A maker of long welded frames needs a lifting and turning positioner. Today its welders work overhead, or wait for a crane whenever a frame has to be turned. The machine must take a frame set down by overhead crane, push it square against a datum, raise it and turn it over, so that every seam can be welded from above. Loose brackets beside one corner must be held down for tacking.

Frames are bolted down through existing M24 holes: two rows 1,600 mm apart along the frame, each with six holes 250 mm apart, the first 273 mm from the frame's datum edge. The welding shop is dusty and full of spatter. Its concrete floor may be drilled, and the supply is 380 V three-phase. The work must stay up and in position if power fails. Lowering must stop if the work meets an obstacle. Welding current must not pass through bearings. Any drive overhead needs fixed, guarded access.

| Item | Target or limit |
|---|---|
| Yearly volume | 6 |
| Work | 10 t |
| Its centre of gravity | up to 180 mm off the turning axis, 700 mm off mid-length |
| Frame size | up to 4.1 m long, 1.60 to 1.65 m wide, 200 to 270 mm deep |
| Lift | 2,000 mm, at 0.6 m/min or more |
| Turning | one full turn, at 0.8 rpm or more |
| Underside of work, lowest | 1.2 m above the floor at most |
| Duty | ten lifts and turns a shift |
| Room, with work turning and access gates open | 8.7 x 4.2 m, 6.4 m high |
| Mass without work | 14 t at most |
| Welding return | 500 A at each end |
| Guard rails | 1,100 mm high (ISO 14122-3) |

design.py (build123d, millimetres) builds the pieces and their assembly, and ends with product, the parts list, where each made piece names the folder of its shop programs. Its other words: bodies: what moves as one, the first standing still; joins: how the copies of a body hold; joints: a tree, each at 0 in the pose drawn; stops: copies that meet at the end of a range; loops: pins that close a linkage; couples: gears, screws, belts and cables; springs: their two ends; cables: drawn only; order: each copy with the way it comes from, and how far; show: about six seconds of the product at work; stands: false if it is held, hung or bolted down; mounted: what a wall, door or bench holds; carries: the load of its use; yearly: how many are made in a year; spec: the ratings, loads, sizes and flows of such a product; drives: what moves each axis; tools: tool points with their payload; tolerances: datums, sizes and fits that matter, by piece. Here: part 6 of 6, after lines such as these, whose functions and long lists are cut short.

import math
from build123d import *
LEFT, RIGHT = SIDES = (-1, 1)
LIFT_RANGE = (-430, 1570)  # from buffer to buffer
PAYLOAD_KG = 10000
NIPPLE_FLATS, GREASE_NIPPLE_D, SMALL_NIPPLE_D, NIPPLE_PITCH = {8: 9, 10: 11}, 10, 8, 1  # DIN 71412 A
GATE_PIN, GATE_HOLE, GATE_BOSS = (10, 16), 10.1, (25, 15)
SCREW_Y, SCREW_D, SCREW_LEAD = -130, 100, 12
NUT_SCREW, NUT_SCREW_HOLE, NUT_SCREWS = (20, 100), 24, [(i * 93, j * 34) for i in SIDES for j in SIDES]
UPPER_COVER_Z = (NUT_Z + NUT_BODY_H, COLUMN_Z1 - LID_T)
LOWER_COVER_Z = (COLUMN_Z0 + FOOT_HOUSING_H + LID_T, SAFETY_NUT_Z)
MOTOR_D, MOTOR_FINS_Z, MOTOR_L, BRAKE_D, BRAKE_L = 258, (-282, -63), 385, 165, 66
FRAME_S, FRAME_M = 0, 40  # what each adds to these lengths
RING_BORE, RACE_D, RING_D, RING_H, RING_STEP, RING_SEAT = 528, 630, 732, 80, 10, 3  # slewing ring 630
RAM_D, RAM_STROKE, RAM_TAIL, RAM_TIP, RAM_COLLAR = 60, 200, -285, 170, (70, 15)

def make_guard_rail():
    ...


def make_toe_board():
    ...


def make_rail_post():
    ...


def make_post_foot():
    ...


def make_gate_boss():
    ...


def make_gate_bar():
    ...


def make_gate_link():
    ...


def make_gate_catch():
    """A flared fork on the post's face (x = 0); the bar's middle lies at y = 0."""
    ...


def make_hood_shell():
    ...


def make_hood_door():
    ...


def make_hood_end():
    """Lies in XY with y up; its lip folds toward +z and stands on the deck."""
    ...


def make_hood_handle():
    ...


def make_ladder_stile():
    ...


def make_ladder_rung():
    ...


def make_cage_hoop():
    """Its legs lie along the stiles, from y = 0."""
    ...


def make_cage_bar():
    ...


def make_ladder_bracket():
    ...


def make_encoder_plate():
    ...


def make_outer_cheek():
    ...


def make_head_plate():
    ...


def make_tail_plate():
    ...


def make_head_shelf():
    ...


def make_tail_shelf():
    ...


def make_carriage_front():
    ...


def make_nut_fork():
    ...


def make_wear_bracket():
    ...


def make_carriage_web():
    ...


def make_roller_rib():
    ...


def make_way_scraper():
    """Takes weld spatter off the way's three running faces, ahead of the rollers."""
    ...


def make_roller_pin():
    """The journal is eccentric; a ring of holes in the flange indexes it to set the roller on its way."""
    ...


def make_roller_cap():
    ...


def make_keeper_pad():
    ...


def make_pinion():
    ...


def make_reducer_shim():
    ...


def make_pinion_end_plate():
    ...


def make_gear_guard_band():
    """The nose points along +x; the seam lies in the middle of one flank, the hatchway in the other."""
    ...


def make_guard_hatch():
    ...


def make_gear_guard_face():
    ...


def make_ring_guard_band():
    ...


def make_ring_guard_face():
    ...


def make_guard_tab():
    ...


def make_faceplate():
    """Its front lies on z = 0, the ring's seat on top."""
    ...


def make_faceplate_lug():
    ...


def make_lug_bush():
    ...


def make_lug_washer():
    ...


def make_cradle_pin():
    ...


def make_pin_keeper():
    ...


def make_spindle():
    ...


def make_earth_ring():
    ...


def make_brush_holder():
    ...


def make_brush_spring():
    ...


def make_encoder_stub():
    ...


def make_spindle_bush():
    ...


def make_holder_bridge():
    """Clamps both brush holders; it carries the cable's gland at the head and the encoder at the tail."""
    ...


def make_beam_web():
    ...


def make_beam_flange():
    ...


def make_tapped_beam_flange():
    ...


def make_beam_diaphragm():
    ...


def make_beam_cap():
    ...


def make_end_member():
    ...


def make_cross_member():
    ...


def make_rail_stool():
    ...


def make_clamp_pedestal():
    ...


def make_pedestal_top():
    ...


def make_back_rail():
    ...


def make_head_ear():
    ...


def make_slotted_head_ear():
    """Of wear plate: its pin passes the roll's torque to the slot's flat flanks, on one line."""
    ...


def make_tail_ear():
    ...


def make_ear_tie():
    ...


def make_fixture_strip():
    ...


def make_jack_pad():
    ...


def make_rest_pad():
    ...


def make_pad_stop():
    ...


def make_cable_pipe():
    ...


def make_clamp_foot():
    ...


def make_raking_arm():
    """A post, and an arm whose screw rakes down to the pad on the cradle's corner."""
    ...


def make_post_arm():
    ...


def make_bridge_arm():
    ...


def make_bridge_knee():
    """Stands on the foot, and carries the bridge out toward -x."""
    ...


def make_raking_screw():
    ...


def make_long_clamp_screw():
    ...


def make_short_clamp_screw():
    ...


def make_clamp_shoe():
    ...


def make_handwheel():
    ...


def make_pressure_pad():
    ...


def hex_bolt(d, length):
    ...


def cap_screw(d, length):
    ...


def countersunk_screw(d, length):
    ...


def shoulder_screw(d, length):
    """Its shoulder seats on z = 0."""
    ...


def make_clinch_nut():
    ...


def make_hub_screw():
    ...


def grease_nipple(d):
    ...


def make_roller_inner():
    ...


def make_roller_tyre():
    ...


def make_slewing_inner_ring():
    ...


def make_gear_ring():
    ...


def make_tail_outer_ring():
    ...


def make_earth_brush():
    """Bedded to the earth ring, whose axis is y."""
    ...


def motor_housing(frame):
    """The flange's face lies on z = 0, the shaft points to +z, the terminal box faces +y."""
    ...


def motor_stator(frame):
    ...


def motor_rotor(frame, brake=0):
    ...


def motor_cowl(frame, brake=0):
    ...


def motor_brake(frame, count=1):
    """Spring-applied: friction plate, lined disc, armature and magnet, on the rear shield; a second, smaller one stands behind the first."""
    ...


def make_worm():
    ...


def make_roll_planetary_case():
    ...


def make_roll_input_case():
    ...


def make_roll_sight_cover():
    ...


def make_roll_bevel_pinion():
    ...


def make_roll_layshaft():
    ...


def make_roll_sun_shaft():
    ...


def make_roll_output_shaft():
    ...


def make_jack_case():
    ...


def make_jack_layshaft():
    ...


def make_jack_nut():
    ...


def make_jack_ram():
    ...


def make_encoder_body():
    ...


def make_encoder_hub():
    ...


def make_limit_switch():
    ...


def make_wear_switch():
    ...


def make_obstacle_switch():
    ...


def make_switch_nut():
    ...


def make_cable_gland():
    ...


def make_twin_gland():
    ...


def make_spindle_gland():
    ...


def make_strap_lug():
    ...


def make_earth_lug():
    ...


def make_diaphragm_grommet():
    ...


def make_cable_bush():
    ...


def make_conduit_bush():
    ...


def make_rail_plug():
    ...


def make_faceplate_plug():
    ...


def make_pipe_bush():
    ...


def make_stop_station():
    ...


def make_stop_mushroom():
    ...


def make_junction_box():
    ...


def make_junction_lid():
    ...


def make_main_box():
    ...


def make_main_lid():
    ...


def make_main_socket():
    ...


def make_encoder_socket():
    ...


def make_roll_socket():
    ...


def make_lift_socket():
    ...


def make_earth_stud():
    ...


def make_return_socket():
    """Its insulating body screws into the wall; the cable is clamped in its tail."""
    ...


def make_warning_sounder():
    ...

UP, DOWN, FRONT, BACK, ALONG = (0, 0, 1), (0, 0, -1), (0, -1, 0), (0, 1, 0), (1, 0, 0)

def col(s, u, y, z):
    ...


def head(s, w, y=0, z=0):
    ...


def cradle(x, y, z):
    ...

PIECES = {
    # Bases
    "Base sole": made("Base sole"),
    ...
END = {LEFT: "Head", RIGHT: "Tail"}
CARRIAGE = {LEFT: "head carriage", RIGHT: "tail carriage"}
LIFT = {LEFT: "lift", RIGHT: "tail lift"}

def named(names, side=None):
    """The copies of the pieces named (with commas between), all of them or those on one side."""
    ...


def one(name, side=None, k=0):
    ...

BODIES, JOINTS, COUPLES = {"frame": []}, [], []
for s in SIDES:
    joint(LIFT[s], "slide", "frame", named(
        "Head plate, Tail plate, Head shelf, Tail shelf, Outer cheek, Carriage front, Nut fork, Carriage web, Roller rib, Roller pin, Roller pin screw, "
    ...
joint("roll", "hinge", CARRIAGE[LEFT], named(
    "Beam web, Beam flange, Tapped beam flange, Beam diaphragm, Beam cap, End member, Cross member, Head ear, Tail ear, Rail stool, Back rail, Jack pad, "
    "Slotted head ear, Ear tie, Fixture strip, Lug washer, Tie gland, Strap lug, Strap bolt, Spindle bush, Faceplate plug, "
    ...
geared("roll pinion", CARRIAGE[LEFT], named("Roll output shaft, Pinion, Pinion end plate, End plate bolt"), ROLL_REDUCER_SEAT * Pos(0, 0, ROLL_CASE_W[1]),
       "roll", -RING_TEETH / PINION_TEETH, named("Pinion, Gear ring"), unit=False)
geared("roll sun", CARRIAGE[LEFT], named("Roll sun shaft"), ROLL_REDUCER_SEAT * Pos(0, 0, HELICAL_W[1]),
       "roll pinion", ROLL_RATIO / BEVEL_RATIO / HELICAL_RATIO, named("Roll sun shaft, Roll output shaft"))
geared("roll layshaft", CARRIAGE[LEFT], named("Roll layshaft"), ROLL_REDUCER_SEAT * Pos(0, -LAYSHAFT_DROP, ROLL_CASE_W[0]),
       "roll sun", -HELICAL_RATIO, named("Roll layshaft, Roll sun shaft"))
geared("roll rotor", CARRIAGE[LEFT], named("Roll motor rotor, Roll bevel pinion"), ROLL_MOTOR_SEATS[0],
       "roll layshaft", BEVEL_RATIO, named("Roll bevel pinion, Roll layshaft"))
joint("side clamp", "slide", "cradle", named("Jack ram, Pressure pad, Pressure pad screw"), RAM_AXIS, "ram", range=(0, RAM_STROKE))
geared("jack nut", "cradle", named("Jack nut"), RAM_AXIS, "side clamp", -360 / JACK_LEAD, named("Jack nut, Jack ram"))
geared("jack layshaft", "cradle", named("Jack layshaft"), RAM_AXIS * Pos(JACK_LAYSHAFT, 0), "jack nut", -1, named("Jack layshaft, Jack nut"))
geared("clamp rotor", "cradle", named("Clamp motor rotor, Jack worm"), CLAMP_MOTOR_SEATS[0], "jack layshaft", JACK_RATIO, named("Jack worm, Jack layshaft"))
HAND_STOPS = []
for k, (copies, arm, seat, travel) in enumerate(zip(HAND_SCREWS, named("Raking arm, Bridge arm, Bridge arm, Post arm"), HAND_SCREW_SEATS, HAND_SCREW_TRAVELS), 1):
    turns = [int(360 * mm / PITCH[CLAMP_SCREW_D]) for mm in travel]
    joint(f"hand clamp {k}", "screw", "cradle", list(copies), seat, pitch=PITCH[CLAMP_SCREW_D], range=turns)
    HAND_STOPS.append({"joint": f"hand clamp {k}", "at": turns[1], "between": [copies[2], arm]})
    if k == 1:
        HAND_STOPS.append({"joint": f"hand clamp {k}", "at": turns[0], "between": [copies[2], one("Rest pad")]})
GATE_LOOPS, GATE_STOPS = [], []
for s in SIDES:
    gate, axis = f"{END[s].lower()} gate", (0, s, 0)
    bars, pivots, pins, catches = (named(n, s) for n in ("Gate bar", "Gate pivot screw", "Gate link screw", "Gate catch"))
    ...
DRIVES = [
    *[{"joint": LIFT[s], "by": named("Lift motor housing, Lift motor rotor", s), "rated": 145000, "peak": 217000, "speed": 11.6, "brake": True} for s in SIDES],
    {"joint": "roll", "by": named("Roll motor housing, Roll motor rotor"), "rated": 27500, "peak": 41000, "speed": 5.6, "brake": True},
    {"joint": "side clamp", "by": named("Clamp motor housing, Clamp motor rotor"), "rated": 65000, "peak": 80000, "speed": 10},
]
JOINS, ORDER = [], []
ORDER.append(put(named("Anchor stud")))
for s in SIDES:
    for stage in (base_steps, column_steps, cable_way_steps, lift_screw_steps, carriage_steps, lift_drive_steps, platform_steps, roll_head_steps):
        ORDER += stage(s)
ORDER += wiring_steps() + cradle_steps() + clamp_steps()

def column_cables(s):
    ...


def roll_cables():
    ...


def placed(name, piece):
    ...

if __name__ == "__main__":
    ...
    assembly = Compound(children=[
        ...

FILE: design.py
        *placed("Lift motor rotor", motor_rotor(FRAME_M, BRAKE_L)),  # Lift motor rotor
        *placed("Lift motor brake", motor_brake(FRAME_M)),  # Lift motor brake
        *placed("Lift motor cowl", motor_cowl(FRAME_M, BRAKE_L)),  # Lift motor cowl
        *placed("Lift motor bolt", hex_bolt(12, 30)),  # Lift motor bolt
        *placed("Encoder plate", make_encoder_plate()),  # Encoder plate
        *placed("Encoder plate bolt", hex_bolt(12, 20)),  # Encoder plate bolt
        *placed("Lift encoder body", make_encoder_body()),  # Lift encoder body
        *placed("Lift encoder hub", make_encoder_hub()),  # Lift encoder hub
        *placed("Lift hub screw", make_hub_screw()),  # Lift hub screw
        *placed("Lift encoder screw", cap_screw(4, 6)),  # Lift encoder screw
        *placed("Hood shell", make_hood_shell()),  # Hood shell
        *placed("Hood end", make_hood_end()),  # Hood end
        *placed("Hood handle", make_hood_handle()),  # Hood handle
        *placed("Hood screw", hex_bolt(8, 16)),  # Hood screw
        *placed("Door nut", make_clinch_nut()),  # Door nut
        *placed("Hood door", make_hood_door()),  # Hood door
        *placed("Door screw", hex_bolt(6, 12)),  # Door screw
        *placed("Post foot", make_post_foot()),  # Post foot
        *placed("Rail post", make_rail_post()),  # Rail post
        *placed("Guard rail", make_guard_rail()),  # Guard rail
        *placed("Rail plug", make_rail_plug()),  # Rail plug
        *placed("Toe board", make_toe_board()),  # Toe board
        *placed("Post bolt", cap_screw(12, 25)),  # Post bolt
        *placed("Gate boss", make_gate_boss()),  # Gate boss
        *placed("Gate catch", make_gate_catch()),  # Gate catch
        *placed("Gate bar", make_gate_bar()),  # Gate bar
        *placed("Gate link", make_gate_link()),  # Gate link
        *placed("Gate pivot screw", shoulder_screw(*GATE_PIN)),  # Gate pivot screw
        *placed("Gate link screw", shoulder_screw(*GATE_PIN)),  # Gate link screw
        *placed("Ladder stile", make_ladder_stile()),  # Ladder stile
        *placed("Ladder rung", make_ladder_rung()),  # Ladder rung
        *placed("Cage hoop", make_cage_hoop()),  # Cage hoop
        *placed("Cage bar", make_cage_bar()),  # Cage bar
        *placed("Ladder bracket", make_ladder_bracket()),  # Ladder bracket
        *placed("Ladder bolt", hex_bolt(12, 25)),  # Ladder bolt
        *placed("Head shelf", make_head_shelf()),  # Head shelf
        *placed("Tail shelf", make_tail_shelf()),  # Tail shelf
        *placed("Head plate", make_head_plate()),  # Head plate
        *placed("Tail plate", make_tail_plate()),  # Tail plate
        *placed("Outer cheek", make_outer_cheek()),  # Outer cheek
        *placed("Carriage front", make_carriage_front()),  # Carriage front
        *placed("Nut fork", make_nut_fork()),  # Nut fork
        *placed("Wear bracket", make_wear_bracket()),  # Wear bracket
        *placed("Carriage web", make_carriage_web()),  # Carriage web
        *placed("Roller rib", make_roller_rib()),  # Roller rib
        *placed("Roller pin", make_roller_pin()),  # Roller pin
        *placed("Roller pin screw", cap_screw(8, 30)),  # Roller pin screw
        *placed("Roller inner", make_roller_inner()),  # Roller inner
        *placed("Roller tyre", make_roller_tyre()),  # Roller tyre
        *placed("Roller cap", make_roller_cap()),  # Roller cap
        *placed("Roller bolt", hex_bolt(12, 90)),  # Roller bolt
        *placed("Roller nipple", grease_nipple(SMALL_NIPPLE_D)),  # Roller nipple
        *placed("Keeper pad", make_keeper_pad()),  # Keeper pad
        *placed("Keeper pad bolt", hex_bolt(12, 65)),  # Keeper pad bolt
        *placed("Way scraper", make_way_scraper()),  # Way scraper
        *placed("Scraper screw", hex_bolt(8, 16)),  # Scraper screw
        *placed("Nut screw", shoulder_screw(*NUT_SCREW)),  # Nut screw
        *placed("Head inner ring", make_slewing_inner_ring()),  # Head inner ring
        *placed("Gear ring", make_gear_ring()),  # Gear ring
        *placed("Tail inner ring", make_slewing_inner_ring()),  # Tail inner ring
        *placed("Tail outer ring", make_tail_outer_ring()),  # Tail outer ring
        *placed("Ring screw", cap_screw(16, 80)),  # Ring screw
        *placed("Ring nipple", grease_nipple(GREASE_NIPPLE_D)),  # Ring nipple
        *placed("Roll planetary case", make_roll_planetary_case()),  # Roll planetary case
        *placed("Roll input case", make_roll_input_case()),  # Roll input case
        *placed("Roll sight cover", make_roll_sight_cover()),  # Roll sight cover
        *placed("Roll bevel pinion", make_roll_bevel_pinion()),  # Roll bevel pinion
        *placed("Roll layshaft", make_roll_layshaft()),  # Roll layshaft
        *placed("Roll sun shaft", make_roll_sun_shaft()),  # Roll sun shaft
        *placed("Roll output shaft", make_roll_output_shaft()),  # Roll output shaft
        *placed("Reducer shim", make_reducer_shim()),  # Reducer shim
        *placed("Roll foot bolt", hex_bolt(20, 60)),  # Roll foot bolt
        *placed("Roll motor housing", motor_housing(FRAME_S)),  # Roll motor housing
        *placed("Roll motor stator", motor_stator(FRAME_S)),  # Roll motor stator
        *placed("Roll motor rotor", motor_rotor(FRAME_S, 2 * BRAKE_L)),  # Roll motor rotor
        *placed("Roll motor brake", motor_brake(FRAME_S, 2)),  # Roll motor brake
        *placed("Roll motor cowl", motor_cowl(FRAME_S, 2 * BRAKE_L)),  # Roll motor cowl
        *placed("Roll motor bolt", hex_bolt(12, 30)),  # Roll motor bolt
        *placed("Pinion", make_pinion()),  # Pinion
        *placed("Pinion end plate", make_pinion_end_plate()),  # Pinion end plate
        *placed("End plate bolt", hex_bolt(12, 35)),  # End plate bolt
        *placed("Gear guard band", make_gear_guard_band()),  # Gear guard band
        *placed("Gear guard face", make_gear_guard_face()),  # Gear guard face
        *placed("Ring guard band", make_ring_guard_band()),  # Ring guard band
        *placed("Ring guard face", make_ring_guard_face()),  # Ring guard face
        *placed("Guard tab", make_guard_tab()),  # Guard tab
        *placed("Guard screw", hex_bolt(8, 20)),  # Guard screw
        *placed("Guard hatch", make_guard_hatch()),  # Guard hatch
        *placed("Hatch screw", cap_screw(4, 8)),  # Hatch screw
        *placed("Faceplate", make_faceplate()),  # Faceplate
        *placed("Faceplate lug", make_faceplate_lug()),  # Faceplate lug
        *placed("Lug bush", make_lug_bush()),  # Lug bush
        *placed("Faceplate bolt", hex_bolt(16, 75)),  # Faceplate bolt
        *placed("Faceplate plug", make_faceplate_plug()),  # Faceplate plug
        *placed("Spindle", make_spindle()),  # Spindle
        *placed("Spindle bolt", hex_bolt(12, 35)),  # Spindle bolt
        *placed("Earth ring", make_earth_ring()),  # Earth ring
        *placed("Brush holder", make_brush_holder()),  # Brush holder
        *placed("Earth brush", make_earth_brush()),  # Earth brush
        *placed("Brush spring", make_brush_spring()),  # Brush spring
        *placed("Holder screw", cap_screw(8, 100)),  # Holder screw
        *placed("Encoder stub", make_encoder_stub()),  # Encoder stub
        *placed("Spindle bush", make_spindle_bush()),  # Spindle bush
        *placed("Stub screw", cap_screw(4, 12)),  # Stub screw
        *placed("Holder bridge", make_holder_bridge()),  # Holder bridge
        *placed("Spindle gland", make_spindle_gland()),  # Spindle gland
        *placed("Roll encoder body", make_encoder_body()),  # Roll encoder body
        *placed("Roll encoder hub", make_encoder_hub()),  # Roll encoder hub
        *placed("Roll hub screw", make_hub_screw()),  # Roll hub screw
        *placed("Roll encoder screw", cap_screw(4, 6)),  # Roll encoder screw
        *placed("Beam flange", make_beam_flange()),  # Beam flange
        *placed("Tapped beam flange", make_tapped_beam_flange()),  # Tapped beam flange
        *placed("Beam web", make_beam_web()),  # Beam web
        *placed("Beam diaphragm", make_beam_diaphragm()),  # Beam diaphragm
        *placed("Beam cap", make_beam_cap()),  # Beam cap
        *placed("End member", make_end_member()),  # End member
        *placed("Cross member", make_cross_member()),  # Cross member
        *placed("Head ear", make_head_ear()),  # Head ear
        *placed("Slotted head ear", make_slotted_head_ear()),  # Slotted head ear
        *placed("Tail ear", make_tail_ear()),  # Tail ear
        *placed("Ear tie", make_ear_tie()),  # Ear tie
        *placed("Fixture strip", make_fixture_strip()),  # Fixture strip
        *placed("Rail stool", make_rail_stool()),  # Rail stool
        *placed("Back rail", make_back_rail()),  # Back rail
        *placed("Jack pad", make_jack_pad()),  # Jack pad
        *placed("Clamp pedestal", make_clamp_pedestal()),  # Clamp pedestal
        *placed("Pedestal top", make_pedestal_top()),  # Pedestal top
        *placed("Cable pipe", make_cable_pipe()),  # Cable pipe
        *placed("Pipe bush", make_pipe_bush()),  # Pipe bush
        *placed("Lug washer", make_lug_washer()),  # Lug washer
        *placed("Cradle pin", make_cradle_pin()),  # Cradle pin
        *placed("Cradle pin nipple", grease_nipple(GREASE_NIPPLE_D)),  # Cradle pin nipple
        *placed("Pin keeper", make_pin_keeper()),  # Pin keeper
        *placed("Keeper screw", hex_bolt(8, 25)),  # Keeper screw
        *placed("Pad stop", make_pad_stop()),  # Pad stop
        *placed("Rest pad", make_rest_pad()),  # Rest pad
        *placed("Rest pad screw", countersunk_screw(12, 45)),  # Rest pad screw
        *placed("Tie gland", make_spindle_gland()),  # Tie gland
        *placed("Strap lug", make_strap_lug()),  # Strap lug
        *placed("Strap bolt", hex_bolt(12, 20)),  # Strap bolt
        *placed("Cradle earth lug", make_earth_lug()),  # Cradle earth lug
        *placed("Cradle earth bolt", hex_bolt(8, 12)),  # Cradle earth bolt
        *placed("Clamp foot", make_clamp_foot()),  # Clamp foot
        *placed("Raking arm", make_raking_arm()),  # Raking arm
        *placed("Post arm", make_post_arm()),  # Post arm
        *placed("Bridge arm", make_bridge_arm()),  # Bridge arm
        *placed("Bridge knee", make_bridge_knee()),  # Bridge knee
        *placed("Clamp bolt", hex_bolt(12, 35)),  # Clamp bolt
        *placed("Raking screw", make_raking_screw()),  # Raking screw
        *placed("Long clamp screw", make_long_clamp_screw()),  # Long clamp screw
        *placed("Short clamp screw", make_short_clamp_screw()),  # Short clamp screw
        *placed("Handwheel", make_handwheel()),  # Handwheel
        *placed("Clamp shoe", make_clamp_shoe()),  # Clamp shoe
        *placed("Shoe screw", countersunk_screw(12, 30)),  # Shoe screw
        *placed("Jack case", make_jack_case()),  # Jack case
        *placed("Jack worm", make_worm()),  # Jack worm
        *placed("Jack layshaft", make_jack_layshaft()),  # Jack layshaft
        *placed("Jack nut", make_jack_nut()),  # Jack nut
        *placed("Jack ram", make_jack_ram()),  # Jack ram
        *placed("Jack bolt", hex_bolt(20, 45)),  # Jack bolt
        *placed("Clamp motor housing", motor_housing(FRAME_M)),  # Clamp motor housing
        *placed("Clamp motor stator", motor_stator(FRAME_M)),  # Clamp motor stator
        *placed("Clamp motor rotor", motor_rotor(FRAME_M)),  # Clamp motor rotor
        *placed("Clamp motor cowl", motor_cowl(FRAME_M)),  # Clamp motor cowl
        *placed("Clamp motor bolt", hex_bolt(12, 30)),  # Clamp motor bolt
        *placed("Pressure pad", make_pressure_pad()),  # Pressure pad
        *placed("Pressure pad screw", cap_screw(20, 50)),  # Pressure pad screw
        *placed("Limit switch", make_limit_switch()),  # Limit switch
        *placed("Switch nut", make_switch_nut()),  # Switch nut
        *placed("Wear switch", make_wear_switch()),  # Wear switch
        *placed("Obstacle switch", make_obstacle_switch()),  # Obstacle switch
        *placed("Cable gland", make_cable_gland()),  # Cable gland
        *placed("Twin gland", make_twin_gland()),  # Twin gland
        *placed("Stop gland", make_cable_gland()),  # Stop gland
        *placed("Diaphragm grommet", make_diaphragm_grommet()),  # Diaphragm grommet
        *placed("Cable bush", make_cable_bush()),  # Cable bush
        *placed("Conduit bush", make_conduit_bush()),  # Conduit bush
        *placed("Earth lug", make_earth_lug()),  # Earth lug
        *placed("Earth bolt", hex_bolt(8, 12)),  # Earth bolt
        *placed("Carriage earth lug", make_earth_lug()),  # Carriage earth lug
        *placed("Carriage earth bolt", hex_bolt(8, 12)),  # Carriage earth bolt
        *placed("Stop station", make_stop_station()),  # Stop station
        *placed("Stop mushroom", make_stop_mushroom()),  # Stop mushroom
        *placed("Stop station screw", cap_screw(4, 12)),  # Stop station screw
        *placed("Junction box", make_junction_box()),  # Junction box
        *placed("Junction lid", make_junction_lid()),  # Junction lid
        *placed("Junction box screw", cap_screw(8, 20)),  # Junction box screw
        *placed("Main box", make_main_box()),  # Main box
        *placed("Main lid", make_main_lid()),  # Main lid
        *placed("Main socket", make_main_socket()),  # Main socket
        *placed("Encoder socket", make_encoder_socket()),  # Encoder socket
        *placed("Roll socket", make_roll_socket()),  # Roll socket
        *placed("Lift socket", make_lift_socket()),  # Lift socket
        *placed("Earth stud", make_earth_stud()),  # Earth stud
        *placed("Return socket", make_return_socket()),  # Return socket
        *placed("Warning sounder", make_warning_sounder()),  # Warning sounder
        *placed("Main box screw", cap_screw(8, 20)),  # Main box screw
    ])

product = {
    "name": "Two-column lifting and turning positioner, 10 t",
    "yearly": 6,
    "pieces": PIECES,
    "bodies": BODIES,
    "joins": JOINS,
    "joints": JOINTS,
    "loops": [{"between": ["cradle", CARRIAGE[RIGHT]], "at": head(RIGHT, RING_H / 2), "axis": ALONG}, *GATE_LOOPS],
    "couples": COUPLES,
    "drives": DRIVES,
    "stops": [*[{"joint": LIFT[s], "at": LIFT_RANGE[0], "between": [one(f"{END[s]} shelf"), one("Buffer rubber", s, 0)]} for s in SIDES],
              *[{"joint": LIFT[s], "at": LIFT_RANGE[1], "between": [one("Outer cheek", s), one("Buffer rubber", s, 3)]} for s in SIDES],
              *[{"joint": "side clamp", "at": end, "between": named("Jack ram, Jack case")} for end in (0, RAM_STROKE)], *HAND_STOPS, *GATE_STOPS],
    "springs": [{"copy": one(name, s), "from": [bodies[0], col(s, 0, SCREW_Y, z[0])], "to": [bodies[1], col(s, 0, SCREW_Y, z[1])]} for s in SIDES
                for name, bodies, z in (("Upper cover spring", (CARRIAGE[s], "frame"), UPPER_COVER_Z), ("Lower cover spring", ("frame", CARRIAGE[s]), LOWER_COVER_Z))],

    # The cabinet stands apart. Every move is hold-to-run from its pendant, which has an emergency stop and a lead of 10 m that reaches all round the cradle.
    # Its leads plug into four sockets on the main box, each with its own coding:
    #   lift socket     6 x 40 A + 12    two motors' phases; 8 for their brakes and PTCs
    #   roll socket     6 x 40 A + 12    roll and clamp motors' phases; 11 for the two brakes, the PTCs and the jack's end switches
    #   encoder socket  24               18 for three encoders, 3 screens, and 2 for the sounder
    #   main socket     72               60 for twenty proximity switches, 8 for the cam switch, 4 for the chain of stops
    # 380 V three-phase, 63 A isolator and fuses, through two safety contactors to four vector inverters, each with its breaker and braking resistor:
    #   each lift motor    15 A, 23 A peak   11 kW inverter    4 x 4 mm2, brake and PTC pairs, up inside its column
    #   roll motor         7.4 A, 11 A peak  4 kW inverter     4 x 2.5 mm2, two brake pairs and a PTC pair, left loop and junction box
    #   clamp motor        8 A, 10 A peak    4 kW inverter     4 x 1.5 mm2, PTC and end switches, left loop, then torsion cable (360 degrees a metre) through the spindle
    #     From the clamp motor's terminal box, 4 x 0.75 mm2 go on to the jack's two end switches, which are PLC inputs.
    # 24 V DC, 16 A supply, each branch fused at 4 A:
    #   four spring brakes, 2.3 A each, in the motor cables, each through a brake relay of its own in series with an output of the safety relay.
    #     A brake lifts only once its motor has torque, and falls at every standstill, trip or loss of power. Of the roll's two,
    #     80 N m hold 82 kN m and 40 hold 41; the drive tests each alone at the start of a shift.
    #   two lift encoders and the roll encoder, 0.1 A each, to the PLC's SSI inputs, shielded; the PLC keeps the lifts within 5 mm
    #   four slow-down switches, to PLC inputs; the switches on a carriage share its signal loop
    #   the safety relay, which drops the contactors and all brakes on: any of the five emergency stops (two channels each), a final limit, an end cam
    #     of the roll, a wear or obstacle switch, any inverter's fault contact, a PTC, the earth-current monitor, or the PLC's watchdog contact
    #     (lifts 15 mm apart, overspeed, a move without command). A key switch lets it creep back out of a limit or up off an obstacle.
    #   eight height switches and the cam switch's two level contacts, to the safety relay: below TURN_LIFT it takes the roll drive's enable away, and it
    #     trips if the cradle is there and not level. So a low cradle can't be turned, and a turned one can't be lowered to less than 500 over the floor.
    #   the flashing sounder on the main box, 0.1 A, from a PLC output during every move
    # Welding return, 600 A at each end, in two paths of 70 mm2: cradle, straps, faceplate, spindle, earth ring, insulated brushes, and a 400 A socket
    #   for each path in that end's own base; none of it runs in the conduit.
    # Protective earth: 16 mm2 from the main box's stud to a bolt of its own on each column, each carriage and, through the spindle, the cradle, and a core
    #   in each motor cable. The monitor in the cabinet's earth lead also switches the welding sets off at 15 A of stray current.
    "cables": [*column_cables(LEFT), *column_cables(RIGHT), *roll_cables()],
    "order": ORDER,
    # The dowel holes are drilled and reamed through foot and base together once the column is bolted down; the foot's are then eased to a slip fit.
    "tolerances": {"together": [["Base top", "Column foot"]]},
    "show": [{"move": {"side clamp": 180}, "seconds": 0.7}, {"move": {"lift": 1100}, "seconds": 1.5}, {"move": {"roll": 90}, "seconds": 1.2},
             {"move": {"roll": -180}, "seconds": 2.2}, {"move": {"roll": 0}, "seconds": 1.4}, {"move": {"lift": 0, "side clamp": 0}, "seconds": 1.2}],
    "tools": [{"on": "Fixture strip-1", "at": cradle(0, 0, 200), "payload_kg": PAYLOAD_KG}],
    "carries": [{"on": named("Fixture strip"), "newtons": 9.81 * PAYLOAD_KG}],
    # The anchor studs go on into the foundation, which their nuts draw against; only what stands above it is drawn
    "stands": False,
    "mounted": named("Base sole, Anchor stud"),
    "spec": {"grams": 12_000_000, "volts": 380},
}
